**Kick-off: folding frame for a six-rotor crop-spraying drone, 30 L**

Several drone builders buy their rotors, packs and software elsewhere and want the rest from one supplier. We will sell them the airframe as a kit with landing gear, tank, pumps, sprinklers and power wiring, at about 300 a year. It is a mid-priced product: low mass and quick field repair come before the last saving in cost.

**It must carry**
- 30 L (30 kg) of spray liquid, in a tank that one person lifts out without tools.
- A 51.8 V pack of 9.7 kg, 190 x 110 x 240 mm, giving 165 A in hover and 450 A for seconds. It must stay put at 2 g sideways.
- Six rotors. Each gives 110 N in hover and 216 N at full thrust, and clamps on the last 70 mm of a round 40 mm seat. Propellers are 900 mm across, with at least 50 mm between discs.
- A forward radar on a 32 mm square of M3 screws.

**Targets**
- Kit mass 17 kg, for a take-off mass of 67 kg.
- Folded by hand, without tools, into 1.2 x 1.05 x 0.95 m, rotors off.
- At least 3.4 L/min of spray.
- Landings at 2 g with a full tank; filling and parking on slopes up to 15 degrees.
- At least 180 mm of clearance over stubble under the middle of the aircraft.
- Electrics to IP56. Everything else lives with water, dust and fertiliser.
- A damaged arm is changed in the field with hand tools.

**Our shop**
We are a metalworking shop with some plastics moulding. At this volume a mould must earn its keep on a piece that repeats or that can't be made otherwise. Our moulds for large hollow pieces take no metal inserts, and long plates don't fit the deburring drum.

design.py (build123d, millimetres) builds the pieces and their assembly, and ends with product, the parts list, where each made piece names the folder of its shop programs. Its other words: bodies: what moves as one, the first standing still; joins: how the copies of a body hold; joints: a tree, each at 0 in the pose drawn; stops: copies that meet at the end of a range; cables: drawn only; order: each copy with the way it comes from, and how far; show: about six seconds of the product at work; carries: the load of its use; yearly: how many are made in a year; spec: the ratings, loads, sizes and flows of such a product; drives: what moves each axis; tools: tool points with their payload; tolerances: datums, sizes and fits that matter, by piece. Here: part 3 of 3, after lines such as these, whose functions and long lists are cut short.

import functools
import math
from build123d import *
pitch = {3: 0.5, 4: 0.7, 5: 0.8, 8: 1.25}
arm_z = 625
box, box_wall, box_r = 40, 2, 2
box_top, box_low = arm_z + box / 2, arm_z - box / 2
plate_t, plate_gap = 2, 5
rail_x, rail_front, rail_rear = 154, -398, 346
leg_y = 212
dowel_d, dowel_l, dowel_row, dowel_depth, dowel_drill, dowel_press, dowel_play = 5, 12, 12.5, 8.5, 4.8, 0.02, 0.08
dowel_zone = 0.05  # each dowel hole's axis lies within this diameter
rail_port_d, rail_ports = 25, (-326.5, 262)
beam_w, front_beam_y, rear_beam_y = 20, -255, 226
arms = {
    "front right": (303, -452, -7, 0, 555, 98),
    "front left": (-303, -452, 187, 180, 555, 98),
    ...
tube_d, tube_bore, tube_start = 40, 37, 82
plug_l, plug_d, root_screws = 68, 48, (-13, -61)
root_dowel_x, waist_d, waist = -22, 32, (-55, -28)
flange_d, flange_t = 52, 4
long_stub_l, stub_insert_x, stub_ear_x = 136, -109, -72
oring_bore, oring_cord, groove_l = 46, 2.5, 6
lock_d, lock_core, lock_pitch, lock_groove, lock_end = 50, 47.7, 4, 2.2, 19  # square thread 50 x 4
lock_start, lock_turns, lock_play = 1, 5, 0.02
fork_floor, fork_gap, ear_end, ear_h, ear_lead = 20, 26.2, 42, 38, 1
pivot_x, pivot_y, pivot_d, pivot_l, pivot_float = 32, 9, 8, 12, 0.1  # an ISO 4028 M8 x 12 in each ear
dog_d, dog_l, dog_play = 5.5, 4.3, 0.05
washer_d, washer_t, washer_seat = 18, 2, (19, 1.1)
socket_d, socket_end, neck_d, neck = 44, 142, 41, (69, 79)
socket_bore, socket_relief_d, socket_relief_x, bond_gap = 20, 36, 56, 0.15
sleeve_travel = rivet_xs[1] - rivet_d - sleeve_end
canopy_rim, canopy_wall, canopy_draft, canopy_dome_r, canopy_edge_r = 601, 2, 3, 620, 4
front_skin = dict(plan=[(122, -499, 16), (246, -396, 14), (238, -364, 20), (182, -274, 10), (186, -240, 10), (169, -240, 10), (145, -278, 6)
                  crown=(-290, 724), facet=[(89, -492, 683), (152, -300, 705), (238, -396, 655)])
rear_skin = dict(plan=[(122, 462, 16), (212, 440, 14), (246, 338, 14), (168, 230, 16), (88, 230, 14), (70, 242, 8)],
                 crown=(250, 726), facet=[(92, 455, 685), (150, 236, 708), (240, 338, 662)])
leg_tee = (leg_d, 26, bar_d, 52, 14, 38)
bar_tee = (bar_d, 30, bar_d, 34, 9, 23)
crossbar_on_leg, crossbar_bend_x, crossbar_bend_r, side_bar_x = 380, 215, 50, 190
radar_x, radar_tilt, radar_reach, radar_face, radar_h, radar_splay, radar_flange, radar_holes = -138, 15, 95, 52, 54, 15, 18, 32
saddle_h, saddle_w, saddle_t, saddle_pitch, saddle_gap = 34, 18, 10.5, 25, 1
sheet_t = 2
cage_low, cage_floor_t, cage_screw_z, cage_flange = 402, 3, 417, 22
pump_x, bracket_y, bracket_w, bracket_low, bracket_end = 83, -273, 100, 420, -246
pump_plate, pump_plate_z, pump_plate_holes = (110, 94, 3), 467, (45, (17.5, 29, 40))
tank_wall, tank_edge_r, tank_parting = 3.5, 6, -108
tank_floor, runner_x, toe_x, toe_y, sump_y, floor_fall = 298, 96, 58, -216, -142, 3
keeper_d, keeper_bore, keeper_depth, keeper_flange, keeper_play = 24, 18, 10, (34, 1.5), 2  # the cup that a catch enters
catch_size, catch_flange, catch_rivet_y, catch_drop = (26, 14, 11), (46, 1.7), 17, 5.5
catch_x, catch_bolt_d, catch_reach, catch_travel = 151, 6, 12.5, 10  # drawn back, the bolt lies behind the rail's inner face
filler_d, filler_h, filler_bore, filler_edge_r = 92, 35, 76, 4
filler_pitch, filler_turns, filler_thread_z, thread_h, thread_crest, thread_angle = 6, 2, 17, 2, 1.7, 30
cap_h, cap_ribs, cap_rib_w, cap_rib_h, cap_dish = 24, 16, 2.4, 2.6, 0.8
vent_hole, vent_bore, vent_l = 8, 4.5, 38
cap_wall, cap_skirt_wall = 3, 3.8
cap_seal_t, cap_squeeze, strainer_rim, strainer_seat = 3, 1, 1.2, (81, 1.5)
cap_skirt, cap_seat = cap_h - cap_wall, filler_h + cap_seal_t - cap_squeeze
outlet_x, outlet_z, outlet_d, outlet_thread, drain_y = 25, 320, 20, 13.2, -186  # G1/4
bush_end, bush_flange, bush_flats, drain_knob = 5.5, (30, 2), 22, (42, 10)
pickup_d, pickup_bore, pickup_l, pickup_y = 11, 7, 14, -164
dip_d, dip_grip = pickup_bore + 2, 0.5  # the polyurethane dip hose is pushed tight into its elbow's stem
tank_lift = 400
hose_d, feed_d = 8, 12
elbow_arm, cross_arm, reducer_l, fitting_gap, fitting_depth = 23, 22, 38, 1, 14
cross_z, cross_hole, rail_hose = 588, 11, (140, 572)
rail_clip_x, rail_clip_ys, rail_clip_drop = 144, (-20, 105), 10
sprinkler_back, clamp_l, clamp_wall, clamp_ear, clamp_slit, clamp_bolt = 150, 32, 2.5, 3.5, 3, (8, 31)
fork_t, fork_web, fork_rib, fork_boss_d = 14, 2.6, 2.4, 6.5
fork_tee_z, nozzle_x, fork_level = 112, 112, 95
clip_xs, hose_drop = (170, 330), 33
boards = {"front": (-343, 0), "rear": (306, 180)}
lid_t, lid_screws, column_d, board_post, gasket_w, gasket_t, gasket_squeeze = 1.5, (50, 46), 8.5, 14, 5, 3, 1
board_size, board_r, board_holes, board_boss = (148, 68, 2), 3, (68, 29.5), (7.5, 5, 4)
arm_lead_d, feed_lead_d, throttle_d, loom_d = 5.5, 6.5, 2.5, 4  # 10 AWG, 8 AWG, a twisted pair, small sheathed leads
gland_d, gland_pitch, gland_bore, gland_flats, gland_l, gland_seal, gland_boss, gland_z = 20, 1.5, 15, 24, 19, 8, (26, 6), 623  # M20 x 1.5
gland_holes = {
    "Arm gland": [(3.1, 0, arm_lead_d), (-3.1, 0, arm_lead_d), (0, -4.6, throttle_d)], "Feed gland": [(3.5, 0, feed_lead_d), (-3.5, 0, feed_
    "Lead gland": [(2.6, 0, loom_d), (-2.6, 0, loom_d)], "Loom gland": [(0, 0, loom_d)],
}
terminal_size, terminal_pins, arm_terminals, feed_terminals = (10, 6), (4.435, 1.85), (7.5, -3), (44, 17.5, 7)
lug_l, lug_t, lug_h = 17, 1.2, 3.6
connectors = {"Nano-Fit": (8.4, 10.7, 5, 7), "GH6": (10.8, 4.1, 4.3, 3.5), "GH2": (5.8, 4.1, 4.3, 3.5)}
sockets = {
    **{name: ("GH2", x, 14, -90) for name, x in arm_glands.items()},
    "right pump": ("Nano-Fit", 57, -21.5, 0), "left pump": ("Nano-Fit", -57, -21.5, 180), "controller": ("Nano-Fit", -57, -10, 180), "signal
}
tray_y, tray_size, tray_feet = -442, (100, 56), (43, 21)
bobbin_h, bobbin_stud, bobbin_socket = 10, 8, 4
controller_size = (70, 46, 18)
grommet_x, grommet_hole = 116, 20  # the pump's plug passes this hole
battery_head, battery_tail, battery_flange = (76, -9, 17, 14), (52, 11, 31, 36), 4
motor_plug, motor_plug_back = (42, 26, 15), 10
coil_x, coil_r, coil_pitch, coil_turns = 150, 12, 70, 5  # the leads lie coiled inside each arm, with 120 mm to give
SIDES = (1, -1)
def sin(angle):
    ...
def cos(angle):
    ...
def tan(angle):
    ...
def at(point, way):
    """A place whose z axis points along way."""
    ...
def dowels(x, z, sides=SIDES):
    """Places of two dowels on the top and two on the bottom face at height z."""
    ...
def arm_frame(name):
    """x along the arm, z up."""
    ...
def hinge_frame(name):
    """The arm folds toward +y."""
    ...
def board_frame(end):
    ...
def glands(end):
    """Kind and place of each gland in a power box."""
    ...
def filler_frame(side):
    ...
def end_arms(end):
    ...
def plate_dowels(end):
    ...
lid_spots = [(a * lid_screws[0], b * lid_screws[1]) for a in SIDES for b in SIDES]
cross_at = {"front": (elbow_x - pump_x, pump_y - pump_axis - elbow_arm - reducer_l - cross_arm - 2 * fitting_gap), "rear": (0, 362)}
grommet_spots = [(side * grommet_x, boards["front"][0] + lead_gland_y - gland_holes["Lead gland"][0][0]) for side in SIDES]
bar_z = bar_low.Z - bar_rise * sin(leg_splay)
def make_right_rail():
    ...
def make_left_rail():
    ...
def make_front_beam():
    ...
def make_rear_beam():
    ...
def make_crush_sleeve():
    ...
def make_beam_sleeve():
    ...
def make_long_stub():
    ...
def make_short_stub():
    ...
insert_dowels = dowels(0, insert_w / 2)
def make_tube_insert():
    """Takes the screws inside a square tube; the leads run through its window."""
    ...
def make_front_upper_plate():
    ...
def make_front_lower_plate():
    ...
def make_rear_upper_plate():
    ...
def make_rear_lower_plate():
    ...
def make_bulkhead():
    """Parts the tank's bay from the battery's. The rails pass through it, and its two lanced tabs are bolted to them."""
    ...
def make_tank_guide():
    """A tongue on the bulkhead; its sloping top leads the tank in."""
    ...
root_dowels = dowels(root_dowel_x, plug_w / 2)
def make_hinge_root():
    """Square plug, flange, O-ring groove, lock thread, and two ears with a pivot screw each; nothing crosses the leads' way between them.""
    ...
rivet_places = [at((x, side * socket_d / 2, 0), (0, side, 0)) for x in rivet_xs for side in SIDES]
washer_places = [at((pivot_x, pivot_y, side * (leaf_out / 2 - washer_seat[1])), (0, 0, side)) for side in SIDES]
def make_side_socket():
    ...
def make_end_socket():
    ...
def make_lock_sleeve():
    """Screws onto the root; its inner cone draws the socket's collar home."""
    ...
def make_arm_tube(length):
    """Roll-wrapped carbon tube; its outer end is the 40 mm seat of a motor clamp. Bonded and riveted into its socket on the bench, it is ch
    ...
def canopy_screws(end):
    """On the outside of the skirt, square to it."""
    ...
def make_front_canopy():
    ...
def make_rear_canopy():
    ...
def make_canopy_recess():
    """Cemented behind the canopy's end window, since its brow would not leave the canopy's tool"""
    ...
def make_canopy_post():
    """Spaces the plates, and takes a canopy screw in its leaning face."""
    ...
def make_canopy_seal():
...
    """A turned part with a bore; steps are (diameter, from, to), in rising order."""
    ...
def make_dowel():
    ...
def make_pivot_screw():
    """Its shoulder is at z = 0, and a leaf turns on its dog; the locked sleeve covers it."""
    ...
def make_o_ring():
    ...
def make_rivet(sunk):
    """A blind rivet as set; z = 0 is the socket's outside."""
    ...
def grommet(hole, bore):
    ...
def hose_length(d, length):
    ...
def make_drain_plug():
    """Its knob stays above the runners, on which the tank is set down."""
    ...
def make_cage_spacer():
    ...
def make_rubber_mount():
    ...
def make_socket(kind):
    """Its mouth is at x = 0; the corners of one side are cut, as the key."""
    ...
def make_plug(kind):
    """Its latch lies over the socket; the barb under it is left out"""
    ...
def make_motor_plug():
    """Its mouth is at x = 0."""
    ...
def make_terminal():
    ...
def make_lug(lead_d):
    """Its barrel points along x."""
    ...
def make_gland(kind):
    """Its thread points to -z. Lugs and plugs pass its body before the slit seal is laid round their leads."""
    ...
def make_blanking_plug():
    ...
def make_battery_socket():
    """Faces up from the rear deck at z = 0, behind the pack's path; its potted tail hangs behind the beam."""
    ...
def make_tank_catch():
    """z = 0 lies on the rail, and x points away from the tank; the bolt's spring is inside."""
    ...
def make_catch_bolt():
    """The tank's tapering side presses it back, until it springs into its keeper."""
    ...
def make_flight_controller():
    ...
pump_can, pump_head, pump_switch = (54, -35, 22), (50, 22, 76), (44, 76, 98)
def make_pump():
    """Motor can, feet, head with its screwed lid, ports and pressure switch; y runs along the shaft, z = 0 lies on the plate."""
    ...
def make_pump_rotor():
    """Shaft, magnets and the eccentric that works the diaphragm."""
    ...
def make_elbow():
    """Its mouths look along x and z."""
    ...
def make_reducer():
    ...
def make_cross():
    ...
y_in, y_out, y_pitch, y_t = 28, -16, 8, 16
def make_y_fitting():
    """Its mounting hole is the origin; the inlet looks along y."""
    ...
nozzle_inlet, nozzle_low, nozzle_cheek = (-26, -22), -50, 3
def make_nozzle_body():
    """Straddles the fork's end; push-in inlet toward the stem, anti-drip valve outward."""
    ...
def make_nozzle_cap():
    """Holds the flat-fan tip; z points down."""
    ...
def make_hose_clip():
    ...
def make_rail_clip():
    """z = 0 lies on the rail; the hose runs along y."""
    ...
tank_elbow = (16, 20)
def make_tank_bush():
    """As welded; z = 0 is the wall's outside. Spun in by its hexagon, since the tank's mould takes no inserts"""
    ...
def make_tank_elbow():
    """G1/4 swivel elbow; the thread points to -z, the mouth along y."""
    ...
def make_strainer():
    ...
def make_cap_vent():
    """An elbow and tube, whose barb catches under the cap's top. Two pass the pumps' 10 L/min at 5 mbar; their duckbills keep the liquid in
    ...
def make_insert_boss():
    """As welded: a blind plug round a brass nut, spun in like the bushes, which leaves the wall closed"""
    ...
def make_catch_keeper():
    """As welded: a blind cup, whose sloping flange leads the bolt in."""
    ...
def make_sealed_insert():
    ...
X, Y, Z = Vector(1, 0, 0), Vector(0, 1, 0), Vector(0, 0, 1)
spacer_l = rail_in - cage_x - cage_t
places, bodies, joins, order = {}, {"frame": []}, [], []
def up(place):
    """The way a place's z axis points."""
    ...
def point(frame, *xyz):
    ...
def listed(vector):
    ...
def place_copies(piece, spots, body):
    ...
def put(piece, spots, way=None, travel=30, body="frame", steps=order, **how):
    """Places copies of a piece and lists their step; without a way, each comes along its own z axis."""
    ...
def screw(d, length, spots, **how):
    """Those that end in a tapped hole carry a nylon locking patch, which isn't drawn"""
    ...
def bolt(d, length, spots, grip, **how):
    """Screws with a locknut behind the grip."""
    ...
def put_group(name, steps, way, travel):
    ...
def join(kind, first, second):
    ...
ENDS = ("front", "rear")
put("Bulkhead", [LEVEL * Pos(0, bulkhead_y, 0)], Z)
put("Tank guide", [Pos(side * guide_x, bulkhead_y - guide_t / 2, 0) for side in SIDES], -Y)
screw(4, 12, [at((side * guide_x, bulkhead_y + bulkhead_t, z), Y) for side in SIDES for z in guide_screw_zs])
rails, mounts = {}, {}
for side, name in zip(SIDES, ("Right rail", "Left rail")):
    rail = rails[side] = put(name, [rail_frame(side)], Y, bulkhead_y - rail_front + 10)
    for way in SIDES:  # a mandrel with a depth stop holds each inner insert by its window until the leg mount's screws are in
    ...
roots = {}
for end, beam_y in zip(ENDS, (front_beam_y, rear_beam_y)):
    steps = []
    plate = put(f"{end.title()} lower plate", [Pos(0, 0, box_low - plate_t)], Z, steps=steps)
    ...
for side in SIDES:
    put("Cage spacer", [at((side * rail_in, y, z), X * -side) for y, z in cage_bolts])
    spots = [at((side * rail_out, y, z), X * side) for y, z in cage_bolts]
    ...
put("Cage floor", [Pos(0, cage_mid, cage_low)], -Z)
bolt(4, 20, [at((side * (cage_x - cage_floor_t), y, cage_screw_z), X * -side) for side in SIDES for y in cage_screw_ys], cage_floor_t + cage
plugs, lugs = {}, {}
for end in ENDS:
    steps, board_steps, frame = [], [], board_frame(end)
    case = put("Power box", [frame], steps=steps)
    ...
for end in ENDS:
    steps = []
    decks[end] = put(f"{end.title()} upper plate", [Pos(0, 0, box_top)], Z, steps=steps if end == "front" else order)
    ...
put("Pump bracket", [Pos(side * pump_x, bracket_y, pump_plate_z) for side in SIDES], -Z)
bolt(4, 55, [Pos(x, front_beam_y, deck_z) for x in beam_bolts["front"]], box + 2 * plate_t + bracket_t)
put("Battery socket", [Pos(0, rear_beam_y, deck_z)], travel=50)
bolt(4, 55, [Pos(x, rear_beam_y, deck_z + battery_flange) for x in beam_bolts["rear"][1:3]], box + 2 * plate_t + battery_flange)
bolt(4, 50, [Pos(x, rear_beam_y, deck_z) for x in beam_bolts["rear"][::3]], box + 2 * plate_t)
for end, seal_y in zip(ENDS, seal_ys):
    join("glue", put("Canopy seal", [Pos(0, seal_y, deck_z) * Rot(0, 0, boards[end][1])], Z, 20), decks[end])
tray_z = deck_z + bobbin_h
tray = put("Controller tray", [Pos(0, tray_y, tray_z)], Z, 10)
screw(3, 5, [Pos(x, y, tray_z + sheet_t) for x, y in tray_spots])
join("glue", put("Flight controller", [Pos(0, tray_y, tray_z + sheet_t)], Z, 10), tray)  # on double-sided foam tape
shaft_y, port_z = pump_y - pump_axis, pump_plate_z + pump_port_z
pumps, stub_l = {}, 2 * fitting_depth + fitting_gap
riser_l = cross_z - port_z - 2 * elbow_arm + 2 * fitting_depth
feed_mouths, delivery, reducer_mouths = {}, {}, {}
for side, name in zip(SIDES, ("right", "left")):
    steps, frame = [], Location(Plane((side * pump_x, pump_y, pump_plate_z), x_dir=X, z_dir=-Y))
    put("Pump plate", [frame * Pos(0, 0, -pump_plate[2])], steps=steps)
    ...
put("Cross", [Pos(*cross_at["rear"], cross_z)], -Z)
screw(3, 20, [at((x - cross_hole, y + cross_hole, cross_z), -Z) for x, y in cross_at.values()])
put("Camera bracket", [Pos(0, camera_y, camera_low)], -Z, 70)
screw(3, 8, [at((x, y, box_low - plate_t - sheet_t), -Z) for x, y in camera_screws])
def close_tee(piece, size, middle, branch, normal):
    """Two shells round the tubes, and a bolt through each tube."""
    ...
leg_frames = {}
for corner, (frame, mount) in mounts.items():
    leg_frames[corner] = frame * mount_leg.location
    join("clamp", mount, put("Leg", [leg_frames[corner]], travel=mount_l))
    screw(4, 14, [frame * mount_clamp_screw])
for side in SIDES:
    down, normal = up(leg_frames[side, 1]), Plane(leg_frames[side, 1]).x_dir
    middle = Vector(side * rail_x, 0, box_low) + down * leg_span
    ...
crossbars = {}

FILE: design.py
for way in SIDES:
    crossbars[way] = put("Crossbar", [Pos(0, way * leg_y, bar_z)], Y * way)
    for side in SIDES:
        frame = leg_frames[side, way]
        close_tee("Leg tee half", leg_tee, point(frame, 0, 0, crossbar_on_leg), -Plane(frame).x_dir, Y * way)
put("Side bar", [Location(Plane((side_bar_x, 0, bar_z), x_dir=Z, z_dir=Y))], -Z)
for way in SIDES:
    close_tee("Bar tee half", bar_tee, Vector(side_bar_x, way * leg_y, bar_z), Y * -way, Z)
frame = Pos(radar_x, -leg_y, bar_z) * Rot(-radar_tilt, 0, 0)
for piece, turn, way in (("Radar cap", 0, 1), ("Radar saddle", 180, -1)):
    join("clamp", put(piece, [frame * Pos(side * radar_bolt_x, 0, 0) * Rot(turn, 0, 0) for side in SIDES], Plane(frame).y_dir * way), crossbars[-1])
screw(3, 30, [frame * Pos(side * radar_bolt_x, 0, 0) * p for side in SIDES for p in saddle_holes])
put("Radar bracket", [frame], -Plane(frame).y_dir)
put("Nut M3", [frame * p for p in radar_screws], travel=10)
bolt(3, 8, [frame * p for p in radar_face_screws], sheet_t)

# Arms and sprinklers
hinges, forks, tubes = {}, {}, {}
for name, (_, _, _, _, tube_l, fold) in arms.items():
    frame, body = hinge_frame(name), f"{name} arm"
    steps, along, tip = [], Plane(frame).x_dir, tube_start + tube_l
    socket = put("End socket" if fold == 90 else "Side socket", [frame], along, 40, body, steps)
    tube = put(f"Arm tube {tube_l}", [frame], along, socket_end - tube_start + 5, body, steps)
    join("glue", tube, socket)
    join("stake", put("Sunk rivet", [frame * p for p in rivet_places[:2]], travel=10, body=body, steps=steps), socket)  # blind rivets, set by their mandrels
    washers = put("Thrust washer", [frame * p for p in washer_places], travel=15, body=body, steps=steps)
    join("glue", washers, socket)
    put_group(f"{name} boom", steps, along, 40)
    put("Pivot screw", [frame * p * Pos(0, 0, pivot_float) for p in washer_places], travel=pivot_l + 3)
    sleeve = place_copies("Lock sleeve", [frame], f"{name} sleeve")
    order.append({"put": sleeve, "path": [listed(along * lock_turns * lock_pitch), listed(along * (tip - lock_turns * lock_pitch + 5))], "lead": lock_pitch, "at": listed(frame.position)})
    stop = put("Dome rivet", [frame * p for p in rivet_places[2:]], travel=10, body=body)
    join("stake", stop, socket)
    hinges[name], tubes[name] = (socket[0], sleeve[0], stop[0], washers[0]), tube[0]
    frame = arm_frame(name)
    for x in clip_xs:
        join("clamp", put("Hose clip", [frame * Pos(x, 0, 0)], along, tip - x + 10, body), tube)
    put("Motor plug", [frame * Pos(tip - motor_plug_back, 0, 0)], along, 60, body)
    clamp = frame * Pos(tip - sprinkler_back, 0, 0)
    join("clamp", put("Sprinkler clamp", [clamp], along, sprinkler_back + clamp_l, body), tube)
    steps, fork = [], clamp * Rot(90, 0, 0)
    forks[name] = fork
    put("Sprinkler fork", [fork], body=body, steps=steps)
    put("Y fitting", [fork * Pos(0, -fork_tee_z, (fork_t + y_t) / 2)], body=body, steps=steps)
    bolt(3, 35, [fork * Pos(0, -fork_tee_z, fork_t / 2 + y_t)], fork_t + y_t, body=body, steps=steps)
    for side in SIDES:
        nozzle = fork * Pos(side * nozzle_x, -fork_end_z, 0) * Rot(0, 90 - side * 90, 0)
        unit = place_copies("Nozzle body", [nozzle], body) + place_copies("Nozzle cap", [nozzle * at((0, nozzle_low, 0), -Y)], body)
        steps.append({"put": unit, "from": listed(-Z), "travel": 20})
    bolt(3, 25, [fork * Pos(side * nozzle_x, -fork_end_z, fork_t / 2 + nozzle_cheek) for side in SIDES], fork_t + 2 * nozzle_cheek, body=body, steps=steps)
    put_group(f"{name} sprinkler", steps, -Z, 30)
    bolt(3, 30, [fork * Pos(side * clamp_bolt[0], -clamp_bolt[1], fork_t / 2) for side in SIDES], fork_t / 2 + clamp_ears[1], body=body)

# Leads and lids, through the hatches
for (end, name), spots in lugs.items():
    put("Feed lug" if name.endswith("feed") else "Arm lug", spots)
    screw(5, 8, [spot * Pos(0, 0, lug_t) for spot in spots])
for (end, name), (frame, socket) in plugs.items():
    plug = place_copies(f"{sockets[name][0]} plug", [frame], "frame")
    order.append({"put": plug, "path": [listed(Plane(frame).x_dir * (connectors[sockets[name][0]][1] / 2 + 1)), listed(Z * 40)]})
    join("press", plug, socket)
for end in ENDS:
    put("Box lid", [board_frame(end) * Pos(0, 0, lid_z)])
    screw(3, 30, [board_frame(end) * Pos(x, y, lid_z + lid_t) for x, y in lid_spots])

# Canopies
for end, skin in zip(ENDS, (front_skin, rear_skin)):
    steps, end_y = [], skin["plan"][0][1]
    way = math.copysign(1, end_y)
    inward = Vector(0, -way * cos(canopy_draft), -sin(canopy_draft))
    shell = put(f"{end.title()} canopy", [Pos()], Z, steps=steps)
    recess = Location(Plane((0, end_y - way * canopy_wall / cos(canopy_draft), canopy_rim), x_dir=X * way, z_dir=inward))
    join("glue", put("Canopy recess", [recess], travel=20, steps=steps), shell)
    put_group(f"{end} cover", steps, Z, 100)
    screw(3, 8, canopy_screws(end))

# Tank
steps, caps = [], {}
tank = put("Tank", [Pos()], Z, body="tank", steps=steps)
join("weld", put("Tank bush", outlet_places + [drain_place], travel=10, body="tank", steps=steps), tank)
keepers = put("Catch keeper", keeper_places, travel=20, body="tank", steps=steps)
join("weld", keepers, tank)
for place in tank_insert_places:
    boss = place_copies("Insert boss", [place], "tank")
    steps.append({"put": boss + place_copies("Sealed insert", [place], "tank"), "from": listed(up(place)), "travel": 20})
    join("weld", boss, tank)
pickups = [Vector(side * outlet_x, pickup_y, tank_floor + tank_wall + pickup_d / 2) for side in SIDES]
for spot in pickups:  # each goes in through its bush, on the elbow's dip hose
    weight = place_copies("Pick-up", [at(spot, Y)], "tank")
    steps.append({"put": weight, "path": [listed(Z * (outlet_z - spot.Z)), listed(-Y * 100)]})
tank_elbows = [Location(Plane(point(p, 0, 0, bush_end), x_dir=X, z_dir=-Y)) for p in outlet_places]
put("Tank elbow", tank_elbows, travel=12, body="tank", steps=steps)
put("Drain plug", [drain_place * Pos(0, 0, bush_end)], travel=12, body="tank", steps=steps)
for side, name in zip(SIDES, ("right cap", "left cap")):
    frame, cap_steps = filler_frame(side), []
    join("rests", put("Strainer", [frame * Pos(0, 0, filler_h - strainer_seat[1])], travel=55, body="tank", steps=steps), tank)
    caps[name] = put("Filler cap", [frame * Pos(0, 0, cap_seat)], body=name, steps=cap_steps)
    join("press", put("Cap seal", [frame * Pos(0, 0, cap_seat - cap_seal_t)], -up(frame), body=name, steps=cap_steps), caps[name])
    join("snap", put("Cap vent", [frame * Pos(0, 0, cap_seat + cap_wall - cap_dish) * Rot(0, 0, -side * 90)], travel=10, body=name, steps=cap_steps), caps[name])
    steps += [{"group": name, "steps": cap_steps}, {"put": [f"@{name}"], "path": [listed(up(frame) * 3 * filler_pitch), listed(up(frame) * 10)], "lead": filler_pitch, "at": listed(frame.position)}]
put_group("whole tank", steps, Z, tank_lift)
catches = {}
for side, name in zip(SIDES, ("right catch", "left catch")):
    frame = Pos(side * catch_x, tank_parting, box_low) * Rot(0, 0, 90 - side * 90)
    catches[name] = place_copies("Catch bolt", [frame * Pos(0, 0, -catch_drop)], name) + place_copies("Tank catch", [frame], "frame")
    order.append({"put": catches[name], "from": listed(X * side), "travel": 60})
    join("stake", put("Dome rivet", [frame * at((0, s * catch_rivet_y, -catch_flange[1]), -Z) for s in SIDES], travel=10), rails[side])


# ---------------------------------------------------------------- leads and hoses

def run(corners, radius, side=0, lift=0):
    """(body, point, way) along (body, point) corners that are rounded with this radius; side and lift shift a lead within its bundle."""
    spots = [Vector(p) for _, p in corners]
    ways = [(b - a).normalized() for a, b in zip(spots, spots[1:])]
    through = [(corners[0][0], spots[0], ways[0])]
    for (body, _), spot, before, after in zip(corners[1:], spots[1:], ways, ways[1:]):
        reach = radius * tan(before.get_angle(after) / 2)
        through += [(body, spot - before * reach, before), (body, spot + after * reach, after)] if reach > 2 else [(body, spot, (before + after).normalized())]
    if (through[-1][1] - spots[-1]).length > 1:
        through.append((corners[-1][0], spots[-1], ways[-1]))
    return [(body, spot + Z.cross(way) * side + Z * lift, way) for body, spot, way in through]


def lead(d, finish, through):
    apart = [stop for stop, before in zip(through, [None] + through) if not before or (stop[1] - before[1]).length > 1]
    return {"d": d, "finish": finish, "through": [[body, listed(spot), listed(way)] for body, spot, way in apart]}


def route(d, finish, corners, radius):
    return lead(d, finish, run(corners, radius))


def on_frame(*points):
    return [("frame", p) for p in points]


def gland_mouth(end, name, k=None):
    """The outer end of a gland, or of one of its holes."""
    kind, place = glands(end)[name]
    return point(board_frame(end) * place, *((0, 0) if k is None else gland_holes[kind][k][:2]), gland_boss[1] + gland_l)

def out_of_box(end, name, k, plug=None):
    """From a lug, or from the plug named, through hole k of a gland."""
    way, mouth = up(board_frame(end) * glands(end)[name][1]), gland_mouth(end, name, k)
    if plug:
        frame, (_, _, high, out) = plugs[end, plug][0], connectors[sockets[plug][0]]
        start, straight = point(frame, out, 0, high / 2), gland_l - 4
    else:
        frame = lugs[end, name][k]
        start, straight = point(frame, lug_l, 0, lug_h), gland_l + gland_boss[1]
    return [("frame", start, Plane(frame).x_dir), ("frame", mouth - way * straight, way), ("frame", mouth, way)]


def through_arm(name, side, lift):
    """Through the hinge, where the pair lies one above the other and folds at R 19, and in a coil to the motor's plug."""
    frame, body, near, phase = arm_frame(name), f"{name} arm", math.hypot(side, lift), math.degrees(math.atan2(side, -lift))
    along, plug_x = Plane(frame).x_dir, tube_start + arms[name][4] - motor_plug_back - motor_plug[0]

    def coil(turn):
        r = near + (coil_r - near) * min(turn, coil_turns - turn, 1)
        return point(frame, coil_x + turn * coil_pitch, r * cos(phase + 360 * turn), r * sin(phase + 360 * turn))

    straight = [(owner, point(frame, x, -lift, side), along) for owner, x in (("frame", fork_floor), (body, socket_relief_x), (body, coil_x - 30), (body, plug_x))]
    twist = ("frame", point(frame, 0, (side - lift) * cos(45), (side + lift) * sin(45)), along)
    return [twist, *straight[:3]] + [(body, coil(k / 4), (coil(k / 4 + 0.01) - coil(k / 4 - 0.01)).normalized()) for k in range(4 * coil_turns + 1)] + straight[3:]


cables, HOSE, CORES = [], "clear", ("red rubber", "black rubber", "white rubber")
for end in ENDS:
    outward = Y * math.copysign(1, boards[end][0])
    for name, side in zip(end_arms(end), (1, -1, 0)):
        frame, body, tip = arm_frame(name), f"{name} arm", tube_start + arms[name][4]
        outlet = ("end", "right", "left")[side if end == "front" else -side]
        start, mouth = gland_mouth(end, outlet), point(frame, -flange_t - (long_stub_l if end == "front" else plug_l) - 20, 0, 0)
        inside = on_frame(start, *([start + outward * 20, mouth] if side else []), point(frame, -20, 0, 0))
        for k, (across, lift, d) in enumerate(gland_holes["Arm gland"]):
            cables.append(lead(d, CORES[k], out_of_box(end, outlet, k, outlet if d == throttle_d else None) + run(inside, 20, across, lift) + through_arm(name, across, lift)))
        cross = Vector(*cross_at[end], cross_z)
        port = cross + (X * side if side else outward) * cross_arm
        fork_x = tip - sprinkler_back
        hose = on_frame(port, *([port + X * side * 60, point(frame, -70, 0, cross_z - arm_z)] if side else [port + outward * 18]), point(frame, -10, 0, -42))
        hose += [(body, point(frame, *p)) for p in ((90, 0, -48), (clip_xs[0] - 25, 0, -hose_drop), (clip_xs[1], 0, -hose_drop), (clip_xs[1] + 20, 0, -hose_drop))]
        hose += [(body, point(forks[name], 0, y, (fork_t + y_t) / 2)) for y in (-hose_drop, y_in - fork_tee_z)]
        cables.append(route(hose_d, HOSE, hose, 30))
        for s in SIDES:
            low = nozzle_inlet[1] - fork_end_z
            branch = (s * y_pitch, y_out - fork_tee_z, (fork_t + y_t) / 2), (s * y_pitch, low, (fork_t + y_t) / 2), (s * (nozzle_x + nozzle_inlet[0] - 12), low, 0), (s * (nozzle_x + nozzle_inlet[0]), low, 0)
            cables.append(route(hose_d, HOSE, [(body, point(forks[name], *p)) for p in branch], 30))

# On each side: battery socket to the rear board, and through the rail to the front board
feed_r = 24
for side, name, twin in zip(SIDES, ("right feed", "left feed"), ("left feed", "right feed")):
    front, rear, tail_x = gland_mouth("front", name), gland_mouth("rear", twin), side * battery_tail[0] / 2
    turn, lane, low = rear.X + side * feed_r, rear_beam_y + (battery_tail[1] + battery_tail[2]) / 2, gland_z - 6
    ahead = on_frame(front, (side * rail_x, front.Y, gland_z), (side * rail_x, rail_ports[1], arm_z), (side * 100, rail_ports[1], arm_z), (side * 65, lane, arm_z), (tail_x, lane, arm_z))
    for k, (across, _, d) in enumerate(gland_holes["Feed gland"]):
        bend = [(Vector(turn, rear.Y - feed_r, low + 1), Vector(0, -cos(6), -sin(6))), (Vector(rear.X, rear.Y - 2 * feed_r, low), X * -side), (Vector(tail_x, rear.Y - 2 * feed_r, low), X * -side)]
        cables.append(lead(d, CORES[k], out_of_box("rear", twin, k) + [("frame", spot + Z.cross(way) * across, way) for spot, way in bend]))
        cables.append(lead(d, CORES[k], out_of_box("front", name, k) + run(ahead, feed_r, across)))
# The controller's supply and its two signal looms, one through the left rail
controller_z, loom_r = tray_z + sheet_t + controller_size[2] / 2, 3 * loom_d
for plug, name, side, k in (("controller", "left leads", -1, 1), ("signal", "right leads", 1, 0)):
    start = gland_mouth("front", name, k)
    rise = start.X + side * loom_r
    corners = on_frame(start, (rise, start.Y, start.Z), (rise, start.Y, controller_z), (rise, tray_y, controller_z), (side * controller_size[0] / 2, tray_y, controller_z))
    cables.append(lead(loom_d, "black rubber", out_of_box("front", name, k, plug) + run(corners, loom_r)))
start, loom_y, loom_z = gland_mouth("rear", "right leads"), tray_y + 10, arm_z + 5.6
corners = on_frame(start, (start.X - loom_r, start.Y, start.Z), (start.X - loom_r, start.Y - 30, loom_z), (start.X - loom_r, rail_ports[1], loom_z), (-rail_x, rail_ports[1], loom_z), (-rail_x, rail_ports[0], loom_z),
                   (-106, rail_ports[0], loom_z), (-106, rail_ports[0], controller_z), (-106, loom_y, controller_z), (-controller_size[0] / 2, loom_y, controller_z))
cables.append(lead(loom_d, "grey rubber", out_of_box("rear", "right leads", 0, "signal") + run(corners, loom_r)))
# Pump leads, dip hoses and suction hoses; a hand pulls these from the tank's elbows before lifting it, so both their ends stay with the frame
for side, name, elbow, spot, pickup in zip(SIDES, ("right", "left"), tank_elbows, grommet_spots, pickups):
    k, can_end = int(side > 0), Vector(side * pump_x, shaft_y - 15, pump_plate_z + pump_can[1])
    corners = on_frame(gland_mouth("front", f"{name} leads", k), (*spot, gland_z), (*spot, can_end.Z - 22), can_end - Z * 22, can_end)
    cables.append(lead(loom_d, "black rubber", out_of_box("front", f"{name} leads", k, f"{name} pump") + run(corners, loom_r)))
    cables.append(lead(dip_d, HOSE, [("tank", point(elbow, 0, 0, depth - 8), Y) for depth in (fitting_depth, 0)] + [("tank", pickup, Y)]))
    mouth = point(elbow, 0, tank_elbow[1], tank_elbow[0])
    cables.append(route(feed_d, HOSE, on_frame(mouth, mouth + Z * 36, feed_mouths[side] - Z * (45 if side > 0 else 95), feed_mouths[side]), 42))
# The right pump's delivery, along the rail to the rear cross
rear_cross = Vector(*cross_at["rear"], cross_z) - Y * cross_arm
clipped = [(rail_hose[0], rail_clip_ys[0] - 75, rail_hose[1]), *[(rail_clip_x, y + way * 30, box_low - rail_clip_drop) for y, way in zip(rail_clip_ys, (-1, 1))], (rail_hose[0], leg_y - 37, rail_hose[1])]
cables.append(route(hose_d, HOSE, on_frame(delivery[1], (rail_hose[0] - 2, delivery[1].Y + 10, rail_hose[1]), *clipped, (rail_hose[0], 255, rail_hose[1]), rear_cross - Y * 50, rear_cross), 30))


def copies(name, piece):
    return [spot * piece for spot in places[name]]


if __name__ == "__main__":
    assembly = Compound(children=[
        *copies("Right rail", make_right_rail()),  # Right rail
        *copies("Left rail", make_left_rail()),  # Left rail
        *copies("Tube insert", make_tube_insert()),  # Tube insert
        *copies("Front beam", make_front_beam()),  # Front beam
        *copies("Rear beam", make_rear_beam()),  # Rear beam
        *copies("Crush sleeve", make_crush_sleeve()),  # Crush sleeve
        *copies("Beam sleeve", make_beam_sleeve()),  # Beam sleeve
        *copies("Bulkhead", make_bulkhead()),  # Bulkhead
        *copies("Front upper plate", make_front_upper_plate()),  # Front upper plate
        *copies("Front lower plate", make_front_lower_plate()),  # Front lower plate
        *copies("Rear upper plate", make_rear_upper_plate()),  # Rear upper plate
        *copies("Rear lower plate", make_rear_lower_plate()),  # Rear lower plate
        *copies("Long stub", make_long_stub()),  # Long stub
        *copies("Short stub", make_short_stub()),  # Short stub
        *copies("Hinge root", make_hinge_root()),  # Hinge root
        *copies("Side socket", make_side_socket()),  # Side socket
        *copies("End socket", make_end_socket()),  # End socket
        *copies("Lock sleeve", make_lock_sleeve()),  # Lock sleeve
        *copies("Front canopy", make_front_canopy()),  # Front canopy
        *copies("Rear canopy", make_rear_canopy()),  # Rear canopy
        *copies("Canopy recess", make_canopy_recess()),  # Canopy recess
        *copies("Canopy post", make_canopy_post()),  # Canopy post
        *copies("Canopy seal", make_canopy_seal()),  # Canopy seal
        *copies("Leg mount", make_leg_mount()),  # Leg mount
        *copies("Leg", make_leg()),  # Leg
        *copies("Skid", make_skid()),  # Skid
        *copies("Crossbar", make_crossbar()),  # Crossbar
        *copies("Side bar", make_side_bar()),  # Side bar
        *copies("Skid tee half", make_skid_tee_half()),  # Skid tee half
        *copies("Leg tee half", make_leg_tee_half()),  # Leg tee half
        *copies("Bar tee half", make_bar_tee_half()),  # Bar tee half
        *copies("Foot", make_foot()),  # Foot
        *copies("Radar bracket", make_radar_bracket()),  # Radar bracket
        *copies("Radar saddle", make_radar_saddle()),  # Radar saddle
        *copies("Radar cap", make_radar_cap()),  # Radar cap
        *copies("Camera bracket", make_camera_bracket()),  # Camera bracket
        *copies("Cage side", make_cage_side()),  # Cage side
        *copies("Cage floor", make_cage_floor()),  # Cage floor
        *copies("Pump bracket", make_pump_bracket()),  # Pump bracket
        *copies("Pump plate", make_pump_plate()),  # Pump plate
        *copies("Controller tray", make_controller_tray()),  # Controller tray
        *copies("Distribution board", make_distribution_board()),  # Distribution board
        *copies("Power box", make_power_box()),  # Power box
        *copies("Box lid", make_box_lid()),  # Box lid
        *copies("Box gasket", make_box_gasket()),  # Box gasket
        *copies("Tank", make_tank()),  # Tank
        *copies("Tank guide", make_tank_guide()),  # Tank guide
        *copies("Filler cap", make_filler_cap()),  # Filler cap
        *copies("Cap seal", make_cap_seal()),  # Cap seal
        *copies("Sprinkler clamp", make_sprinkler_clamp()),  # Sprinkler clamp
        *copies("Sprinkler fork", make_sprinkler_fork()),  # Sprinkler fork
        *copies("Arm tube 555", make_arm_tube(555)),  # Arm tube 555
        *copies("Arm tube 615", make_arm_tube(615)),  # Arm tube 615
        *copies("Arm tube 500", make_arm_tube(500)),  # Arm tube 500
        *copies("Pivot screw", make_pivot_screw()),  # Pivot screw
        *copies("Dowel", make_dowel()),  # Dowel
        *copies("Thrust washer", ring(pivot_d + 0.4, (washer_d, 0, washer_t))),  # Thrust washer
        *copies("O-ring", make_o_ring()),  # O-ring
        *copies("Sunk rivet", make_rivet(True)),  # Sunk rivet
        *copies("Dome rivet", make_rivet(False)),  # Dome rivet
        *copies("Cage spacer", make_cage_spacer()),  # Cage spacer
        *copies("Board post", ring(3, (4.2, 0, board_post))),  # Board post
        *copies("Board insert", ring(3, (board_boss[2], -4, 0))),  # Board insert
        *copies("Clinch nut", ring(3, (4.2, -0.9, 0), (6.3, 0, 1.5))),  # Clinch nut
        *copies("Rubber mount", make_rubber_mount()),  # Rubber mount
        *copies("Rail grommet", grommet(rail_port_d, rail_port_d - 6)),  # Rail grommet
        *copies("Lead grommet", grommet(grommet_hole, 4.6)),  # Lead grommet
        *copies("Arm gland", make_gland("Arm gland")),  # Arm gland
        *copies("Feed gland", make_gland("Feed gland")),  # Feed gland
        *copies("Lead gland", make_gland("Lead gland")),  # Lead gland
        *copies("Loom gland", make_gland("Loom gland")),  # Loom gland
        *copies("Blanking plug", make_blanking_plug()),  # Blanking plug
        *copies("Terminal", make_terminal()),  # Terminal
        *copies("Arm lug", make_lug(arm_lead_d)),  # Arm lug
        *copies("Feed lug", make_lug(feed_lead_d)),  # Feed lug
        *copies("Nano-Fit socket", make_socket("Nano-Fit")),  # Nano-Fit socket
        *copies("Nano-Fit plug", make_plug("Nano-Fit")),  # Nano-Fit plug
        *copies("GH6 socket", make_socket("GH6")),  # GH6 socket
        *copies("GH6 plug", make_plug("GH6")),  # GH6 plug
        *copies("GH2 socket", make_socket("GH2")),  # GH2 socket
        *copies("GH2 plug", make_plug("GH2")),  # GH2 plug
        *copies("Motor plug", make_motor_plug()),  # Motor plug
        *copies("Battery socket", make_battery_socket()),  # Battery socket
        *copies("Flight controller", make_flight_controller()),  # Flight controller
        *copies("Pump", make_pump()),  # Pump
        *copies("Pump rotor", make_pump_rotor()),  # Pump rotor
        *copies("Port nut", ring(16, (20, -12, 0))),  # Port nut
        *copies("Elbow", make_elbow()),  # Elbow
        *copies("Reducer", make_reducer()),  # Reducer
        *copies("Cross", make_cross()),  # Cross
        *copies("Y fitting", make_y_fitting()),  # Y fitting
        *copies("Hose stub", hose_length(feed_d, stub_l)),  # Hose stub
        *copies("Hose riser", hose_length(feed_d, riser_l)),  # Hose riser
        *copies("Hose link", hose_length(hose_d, stub_l)),  # Hose link
        *copies("Hose clip", make_hose_clip()),  # Hose clip
        *copies("Rail clip", make_rail_clip()),  # Rail clip
        *copies("Nozzle body", make_nozzle_body()),  # Nozzle body
        *copies("Nozzle cap", make_nozzle_cap()),  # Nozzle cap
        *copies("Tank bush", make_tank_bush()),  # Tank bush
        *copies("Pick-up", ring(pickup_bore, (pickup_d, 0, pickup_l))),  # Pick-up
        *copies("Tank catch", make_tank_catch()),  # Tank catch
        *copies("Catch bolt", make_catch_bolt()),  # Catch bolt
        *copies("Catch keeper", make_catch_keeper()),  # Catch keeper
        *copies("Insert boss", make_insert_boss()),  # Insert boss
        *copies("Sealed insert", make_sealed_insert()),  # Sealed insert
        *copies("Tank elbow", make_tank_elbow()),  # Tank elbow
        *copies("Drain plug", make_drain_plug()),  # Drain plug
        *copies("Strainer", make_strainer()),  # Strainer
        *copies("Cap vent", make_cap_vent()),  # Cap vent
        *copies("Screw M3x5", make_screw(3, 5)),  # Screw M3x5
        *copies("Screw M3x8", make_screw(3, 8)),  # Screw M3x8
        *copies("Screw M3x20", make_screw(3, 20)),  # Screw M3x20
        *copies("Screw M3x25", make_screw(3, 25)),  # Screw M3x25
        *copies("Screw M3x30", make_screw(3, 30)),  # Screw M3x30
        *copies("Screw M3x35", make_screw(3, 35)),  # Screw M3x35
        *copies("Screw M4x10", make_screw(4, 10)),  # Screw M4x10
        *copies("Screw M4x12", make_screw(4, 12)),  # Screw M4x12
        *copies("Screw M4x14", make_screw(4, 14)),  # Screw M4x14
        *copies("Screw M4x16", make_screw(4, 16)),  # Screw M4x16
        *copies("Screw M4x18", make_screw(4, 18)),  # Screw M4x18
        *copies("Screw M4x20", make_screw(4, 20)),  # Screw M4x20
        *copies("Screw M4x30", make_screw(4, 30)),  # Screw M4x30
        *copies("Screw M4x35", make_screw(4, 35)),  # Screw M4x35
        *copies("Screw M4x40", make_screw(4, 40)),  # Screw M4x40
        *copies("Screw M4x50", make_cap_screw(50)),  # Screw M4x50
        *copies("Screw M4x55", make_cap_screw(55)),  # Screw M4x55
        *copies("Screw M5x8", make_screw(5, 8)),  # Screw M5x8
        *copies("Nut M3", make_nut(3)),  # Nut M3
        *copies("Nut M4", make_nut(4)),  # Nut M4
    ])


# ---------------------------------------------------------------- product

def made(material, finish, *names, **more):
    return {name: {"folder": name.lower().replace(" ", "_"), "material": material, "finish": finish, **more} for name in names}


def bought(name, material, finish, **more):
    return {"bought": name, "material": material, "finish": finish, **more}


def thread(male, d, lead, start, end):
    return {"male": male, "d": d, "pitch": lead, "from": listed(start), "to": listed(end)}


ANODISED, YELLOW, BLACK = "black anodised", "#f7dc00 plastic", "black plastic"
PUMP, NOZZLE = "brushless motor 51.8 V 60 W with diaphragm pump head 5 L/min, driver and pressure switch, IP68", "spray nozzle 110-01 with anti-drip valve and 8 mm push-in inlet"
CATCH, INSERT = "spring bolt 6 mm with flange, T-grip and rest position, 15 N", "blind spin-weld boss with a moulded-in brass nut M5"
G14 = 1.337
lock_turn = sleeve_travel / lock_pitch * 360
cap_turn = 3 * 360

pieces = {
    **made("aluminium 6061-T6", ANODISED, "Right rail", "Left rail", "Front beam", "Rear beam", "Front upper plate", "Front lower plate", "Rear upper plate", "Rear lower plate",
           "Long stub", "Short stub", "Hinge root", "Side socket", "End socket", "Lock sleeve", "Canopy post", "Leg mount", "Leg", "Skid", "Crossbar", "Side bar", "Cage side", "Pump plate", "Controller tray",
           "Crush sleeve", "Beam sleeve", "Box lid"),
    **made("aluminium 6063-T6", ANODISED, "Tube insert", "Radar cap", "Sprinkler clamp"),
    **made("aluminium 6063-T6", ANODISED, "Radar saddle", threads=[thread(False, 3, pitch[3], p.position, point(p, 0, 0, saddle_gap / 2 - saddle_t)) for p in saddle_holes]),
    **made("acetal (POM)", BLACK, "Tank guide"),
    **made("PC-ABS V0", BLACK, "Power box", threads=[thread(False, gland_d, gland_pitch, port.position, point(port, 0, 0, -gland_boss[1])) for port in box_ports]),
    **made("aluminium 5052-H32", ANODISED, "Bulkhead", "Radar bracket", "Camera bracket", "Cage floor", "Pump bracket"),
    **made("ASA", YELLOW, "Front canopy", "Rear canopy", "Canopy recess"),
    **made("PA6-GF30", BLACK, "Skid tee half", "Leg tee half", "Bar tee half", "Sprinkler fork"),
    **made("rubber EPDM", "black rubber", "Foot"),
    **made("foam", "black rubber", "Canopy seal", "Box gasket", "Cap seal"),  # closed-cell EPDM and closed-cell polyethylene
    **made("HDPE", "white plastic", "Tank"),
    **made("PP", BLACK, "Filler cap"),
    **made("FR4", "green", "Distribution board"),
    **{f"Arm tube {n}": bought(f"carbon fibre tube {tube_d} x {tube_bore} x {n}, 3K twill", "carbon fibre", "#1c1c1e plastic", grams=round(0.28 * n)) for n in (555, 615, 500)},
    "Pivot screw": bought(f"dog point set screw M{pivot_d} x {pivot_l} with a locking patch, ISO 4028", "stainless steel 304", "stainless steel", threads=[thread(True, pivot_d, pitch[pivot_d], Z * (pivot_l - dog_l), Z * 0)]),
    "Dowel": bought(f"hardened dowel pin {dowel_d} m6 x {dowel_l}, ISO 8734 C1", "stainless steel 420", "stainless steel"),
    "Thrust washer": bought(f"rubber friction washer {pivot_d + 0.4} x {washer_d} x {washer_t}, 70 Shore A", "rubber NBR", "black rubber"),
    "O-ring": bought(f"ORING {oring_bore}x{oring_cord}", "rubber NBR", "black rubber"),
    "Sunk rivet": bought("countersunk blind rivet 4 x 8, ISO 15984", "stainless steel 304", "stainless steel", set=True),
    "Dome rivet": bought("dome head blind rivet 4 x 8", "stainless steel 304", "stainless steel", set=True),
    "Cage spacer": bought(f"hexagon spacer M4 x {spacer_l:g}", "aluminium 6061-T6", ANODISED, threads=[thread(False, 4, pitch[4], Z * 0, Z * spacer_l)]),
    "Board post": {"bought": f"STANDOFF M3x{board_post}", "material": "stainless steel 304", "finish": "stainless steel"},
    "Board insert": {"bought": "INSERT M3x4", "material": "brass C360", "finish": "brass"},
    "Clinch nut": {"bought": "CLINCH M3", "material": "stainless steel 304", "finish": "stainless steel"},
    "Rubber mount": bought(f"anti-vibration mount 10 x {bobbin_h}, stud M3 x {bobbin_stud} and socket M3 x {bobbin_socket}", "rubber NR", "black rubber", grams=3,
                           threads=[thread(True, 3, pitch[3], Z * 0, Z * -bobbin_stud), thread(False, 3, pitch[3], Z * bobbin_h, Z * (bobbin_h - bobbin_socket))]),
    "Rail grommet": bought(f"grommet for a {rail_port_d} mm hole", "rubber EPDM", "black rubber"),
    "Lead grommet": bought(f"slit grommet for a {grommet_hole} mm hole and a 4 mm lead", "rubber EPDM", "black rubber"),
    **{kind: bought(f"cable gland M{gland_d} x {gland_pitch}, IP68, with sealing ring and a slit seal for leads of {' + '.join(str(d) for *_, d in holes)} mm", "PA6", BLACK,
                    threads=[thread(True, gland_d, gland_pitch, Z * 0, Z * -gland_boss[1])]) for kind, holes in gland_holes.items()},
    "Blanking plug": bought(f"blanking plug M{gland_d} x {gland_pitch}, IP68, with sealing ring", "PA6", BLACK, threads=[thread(True, gland_d, gland_pitch, Z * 0, Z * -gland_boss[1])]),
    "Terminal": bought("board terminal M5, tinned, 85 A, 150 A for a minute", "brass C360", "tin", threads=[thread(False, 5, pitch[5], Z * terminal_size[1], Z * 0)]),
    "Arm lug": bought("crimp ring lug M5 for 10 AWG, with shrink sleeve", "copper", "tin"),
    "Feed lug": bought("crimp ring lug M5 for 8 AWG, with shrink sleeve", "copper", "tin"),
    **{f"{kind} {half}": bought(f"latching {kind} {half}, {rating}", "PA6", "white plastic")
       for kind, rating in (("Nano-Fit", "3 poles, 6.5 A"), ("GH6", "6 poles, 1 A"), ("GH2", "2 poles, 1 A")) for half in ("socket", "plug")},
    "Motor plug": bought("sealed AS150U plug, 2 poles of 75 A, 150 A peak, and signal pins", "PA6", BLACK, grams=18),
    "Battery socket": bought("panel battery socket, 2 poles of 300 A, 600 A peak, anti-spark, IP67 when mated, with four potted pairs of 8 AWG", "PA6-GF30", BLACK, grams=130),
    "Flight controller": bought("agricultural flight controller with inertial sensors and 14S regulator, 5 W, IP67, with potted leads", "aluminium 6061-T6", "dark grey paint", grams=90),
    "Pump": bought(PUMP, "PA6-GF30", BLACK, grams=330),
    "Pump rotor": bought(PUMP, "steel C45", "steel", grams=70),
    "Port nut": bought(PUMP, "acetal (POM)", "red plastic", grams=2),
    "Elbow": bought("push-in elbow 12 mm", "acetal (POM)", BLACK),
    "Reducer": bought("push-in straight reducer 12 to 8 mm", "acetal (POM)", BLACK),
    "Cross": bought("push-in cross 8 mm", "acetal (POM)", BLACK),
    "Y fitting": bought("push-in Y 8 mm", "acetal (POM)", BLACK),
    "Hose stub": bought(f"polyurethane hose 12 x 8, {stub_l:g} long", "TPU", "clear"),
    "Hose riser": bought(f"polyurethane hose 12 x 8, {riser_l:g} long", "TPU", "clear"),
    "Hose link": bought(f"polyurethane hose 8 x 5, {stub_l:g} long", "TPU", "clear"),
    "Hose clip": bought("snap-on clip for a 40 mm tube and an 8 mm hose", "PA6", BLACK),
    "Rail clip": bought("self-adhesive clip for an 8 mm hose", "PA6", BLACK),
    "Nozzle body": bought(NOZZLE, "acetal (POM)", BLACK),
    "Nozzle cap": bought(NOZZLE, "acetal (POM)", "#f2c81e plastic"),
    "Tank bush": bought("spin-weld tank fitting G1/4", "HDPE", "white plastic", threads=[thread(False, outlet_thread, G14, Z * bush_end, Z * -tank_wall)]),
    "Catch keeper": bought(f"blind spin-weld socket, {keeper_bore} mm bore", "HDPE", "white plastic"),
    "Insert boss": bought(INSERT, "HDPE", "white plastic"),
    "Sealed insert": bought(INSERT, "brass C360", "brass"),
    "Pick-up": bought(f"pick-up weight for a {pickup_bore} mm dip hose", "stainless steel 316", "stainless steel"),
    "Tank catch": bought(CATCH, "aluminium 6061-T6", ANODISED),
    "Catch bolt": bought(CATCH, "stainless steel 304", "blackened steel"),
    # Elbows and drain plug seal on the bush's end by their own O-rings, which aren't drawn
    "Tank elbow": bought("push-in swivel elbow G1/4 to 12 mm, with shut-off valve", "stainless steel 316", "stainless steel", grams=35, threads=[thread(True, outlet_thread, G14, Z * 0, Z * -8)]),
    "Drain plug": bought("drain plug G1/4 with a hand knob", "PP", BLACK, threads=[thread(True, outlet_thread, G14, Z * 0, Z * -8)]),
    "Strainer": bought(f"basket strainer for a {filler_bore} mm filler", "PP", BLACK),
    "Cap vent": bought(f"snap-in tank breather with duckbill for an {vent_hole} mm hole, 10 L/min at 10 mbar", "TPE", "light grey plastic"),
    **{name: {"bought": name.replace("Screw", "ISO4762" if name[-2:] in ("50", "55") else "ISO7380").replace("Nut", "ISO10511"), "material": "stainless steel 304", "finish": "stainless steel"} for name in places if name.split()[0] in ("Screw", "Nut")},
}


def folded(names, share=1):
    """Joint values of these arms with their sleeves run back."""
    return {f"{name} {joint}": value for name in names for joint, value in (("lock", lock_turn), ("fold", arms[name][5] * share))}


joints, stops = [], []
for name, (socket, sleeve, stop, washer) in hinges.items():
    frame, fold = hinge_frame(name), arms[name][5]
    joints += [
        # Open, the sleeve holds the arm; with the sleeve run back the washers do. The tail arm folds into the rear right arm's place
        {"name": f"{name} fold", "type": "hinge", "on": "frame", "moves": f"{name} arm", "at": listed(point(frame, pivot_x, pivot_y, 0)), "axis": [0, 0, round(up(frame).Z)],
         "range": [0, fold], "holds_by": [washer, roots[name]], "after": {f"{name} lock": lock_turn, **(folded(["rear right"]) if name == "tail" else {})}},
        {"name": f"{name} lock", "type": "screw", "on": f"{name} arm", "moves": f"{name} sleeve", "at": listed(frame.position), "axis": [round(v, 6) for v in Plane(frame).x_dir],
         "pitch": lock_pitch, "range": [0, lock_turn], "comes_out": True},
    ]
    stops += [{"joint": f"{name} fold", "at": angle, "between": [socket, roots[name]]} for angle in (0, fold)]
    stops += [{"joint": f"{name} lock", "at": 0, "between": [sleeve, socket]}, {"joint": f"{name} lock", "at": lock_turn, "between": [sleeve, stop]}]
released = {name: catch_travel for name in catches}
joints.append({"name": "tank lift", "type": "slide", "on": "frame", "moves": "tank", "at": [0, tank_parting, arm_z], "axis": [0, 0, 1], "range": [0, tank_lift],
               "holds_by": [catches["right catch"][0], keepers[0]], "after": released, "comes_out": True})
stops.append({"joint": "tank lift", "at": 0, "between": [tank[0], "Right rail-1"]})
for side, name in zip(SIDES, ("right", "left")):
    joints += [
        {"name": f"{name} cap", "type": "screw", "on": "tank", "moves": f"{name} cap", "at": listed(point(filler_frame(side), 0, 0, filler_h)), "axis": [round(v, 6) for v in up(filler_frame(side))],
         "pitch": filler_pitch, "range": [0, cap_turn], "comes_out": True},
        {"name": f"{name} pump", "type": "hinge", "on": "frame", "moves": f"{name} pump rotor", "at": [side * pump_x, shaft_y, pump_plate_z], "axis": [0, 0, 1]},
        {"name": f"{name} catch", "type": "slide", "on": "frame", "moves": f"{name} catch", "at": [side * catch_x, tank_parting, box_low - catch_drop], "axis": [side, 0, 0], "range": [0, catch_travel]},
    ]
    stops += [{"joint": f"{name} catch", "at": end, "between": catches[f"{name} catch"]} for end in (0, catch_travel)]


rear_sides = ["rear right", "rear left"]
other_arms = [name for name in arms if name not in rear_sides]

# Each pair of dowel holes is reamed in one set-up; between two pieces its distance scatters by 0.07, which the dowels' play takes up
# In a rail each pair shares one bush plate; where it lies along the rail needs no close band, since the plates take their place from it
dowel_holes = {"Tube insert": insert_dowels, "Hinge root": root_dowels, "Long stub": dowels(stub_insert_x, box / 2) + dowels(root_dowel_x, box / 2), "Short stub": dowels(root_dowel_x, box / 2),
               **{f"{end.title()} {level} plate": plate_dowels(end) for end in ENDS for level in ("upper", "lower")}}
tolerances = {name: {"features": [{"at": listed(point(place, 0, 0, -plate_t / 2)), "size": "H7", "position": dowel_zone} for place in holes]} for name, holes in dowel_holes.items()}

product = {
    "name": "Six-arm folding spray drone frame, 30 L",
    "yearly": 300,
    "pieces": pieces,
    "bodies": bodies,
    "joins": joins,
    "joints": joints,
    "stops": stops,
    "tolerances": tolerances,
    "drives": [{"joint": f"{name} pump", "by": pumps[name], "rated": 0.13, "peak": 0.4, "speed": 21600} for name in pumps],
    "tools": [{"on": tank[0], "at": [0, tank_parting, 520], "payload_kg": 30}],  # the liquid, at the tank's middle
    # One rail: the 14S pack, 51.8 V (58.8 full), enters at the battery socket: 165 A in hover (110 N a rotor), and 450 A for seconds at full thrust (216 N).
    # The pack has its own over-current and temperature protection; pulling its plug up out of the socket is the hard stop.
    # Two 8 AWG silicone pairs (41 A each, 113 at most) feed the rear board, and two more, one through each rail, the front board; all end in bolted lugs.
    # Each board (225 A at most) feeds three arms (27 A each, 75 at most) by a bolted 10 AWG pair and a throttle pair, which end in a plug for the rotor's own driver.
    # The front board feeds each pump (1.2 A, driver built in, speed wire in the same lead) and the flight controller through 5 A fuses that break 1500 A.
    # The controller's screened looms carry throttle and pump signals to the front board and, through the left rail, to the rear board.
    # The throttles have a ground of their own, up to the drivers' isolated inputs; it meets the pack's minus only inside the controller.
    # Liquid: tank, pick-up, elbow, 12 mm hose, pump, reducer, cross, 8 mm hose, Y, two nozzles; the left pump feeds the front arms, the right one the rear arms.
    "cables": cables,
    "order": order,
    "show": [
        {"move": released, "seconds": 0.2},
        {"move": {"tank lift": 380}, "seconds": 0.6},
        {"move": {"tank lift": 0}, "seconds": 0.6},
        {"move": {name: 0 for name in catches}, "seconds": 0.2},
        {"move": {"right pump": 3600, "left pump": 3600}, "seconds": 0.6, "steady": True},
        {"move": folded(arms, 0), "seconds": 0.7},
        {"move": folded(rear_sides), "seconds": 0.8},
        {"move": folded(other_arms), "seconds": 1},
        {"move": folded(other_arms, 0), "seconds": 0.8},
        {"move": folded(rear_sides, 0), "seconds": 0.7},
        {"move": {f"{name} lock": 0 for name in arms}, "seconds": 0.6},
    ],
    "carries": [{"on": tank, "newtons": 300}, {"on": ["Cage floor-1"], "newtons": 95}],
    "spec": {
        "size": [1880, 2100, 830],
        "grams": 17000,
        "volts": 51.8,
        "ip": 56,  # the boards lie in gasketed boxes, each lead passes a gland, and controller, pumps and outer plugs are sealed units
        # A rotor's full thrust, on an arm of each kind, and the pack at 2 g sideways
        "loads": [{"on": tubes[name], "newtons": 216, "way": [0, 0, 1], "at": listed(point(arm_frame(name), tube_start + arms[name][4] - 35, 0, 0))} for name in ("front right", "rear right", "nose")]
        + [{"on": "Cage floor-1", "newtons": 190, "way": [1, 0, 0], "at": [0, cage_mid, cage_low + cage_floor_t]}],
        "flows": [
            *[{"of": "water", "bar": 0.05, "in": [0, tank_parting, 520], "out": listed(point(elbow, 0, tank_elbow[1] - 2, tank_elbow[0])), "bore": 8} for elbow in tank_elbows],
            *[{"of": "water", "bar": 4, "in": listed(feed_mouths[side] + Z * 2), "out": listed(reducer_mouths[side]), "bore": 5} for side in SIDES],
        ],
    },
}
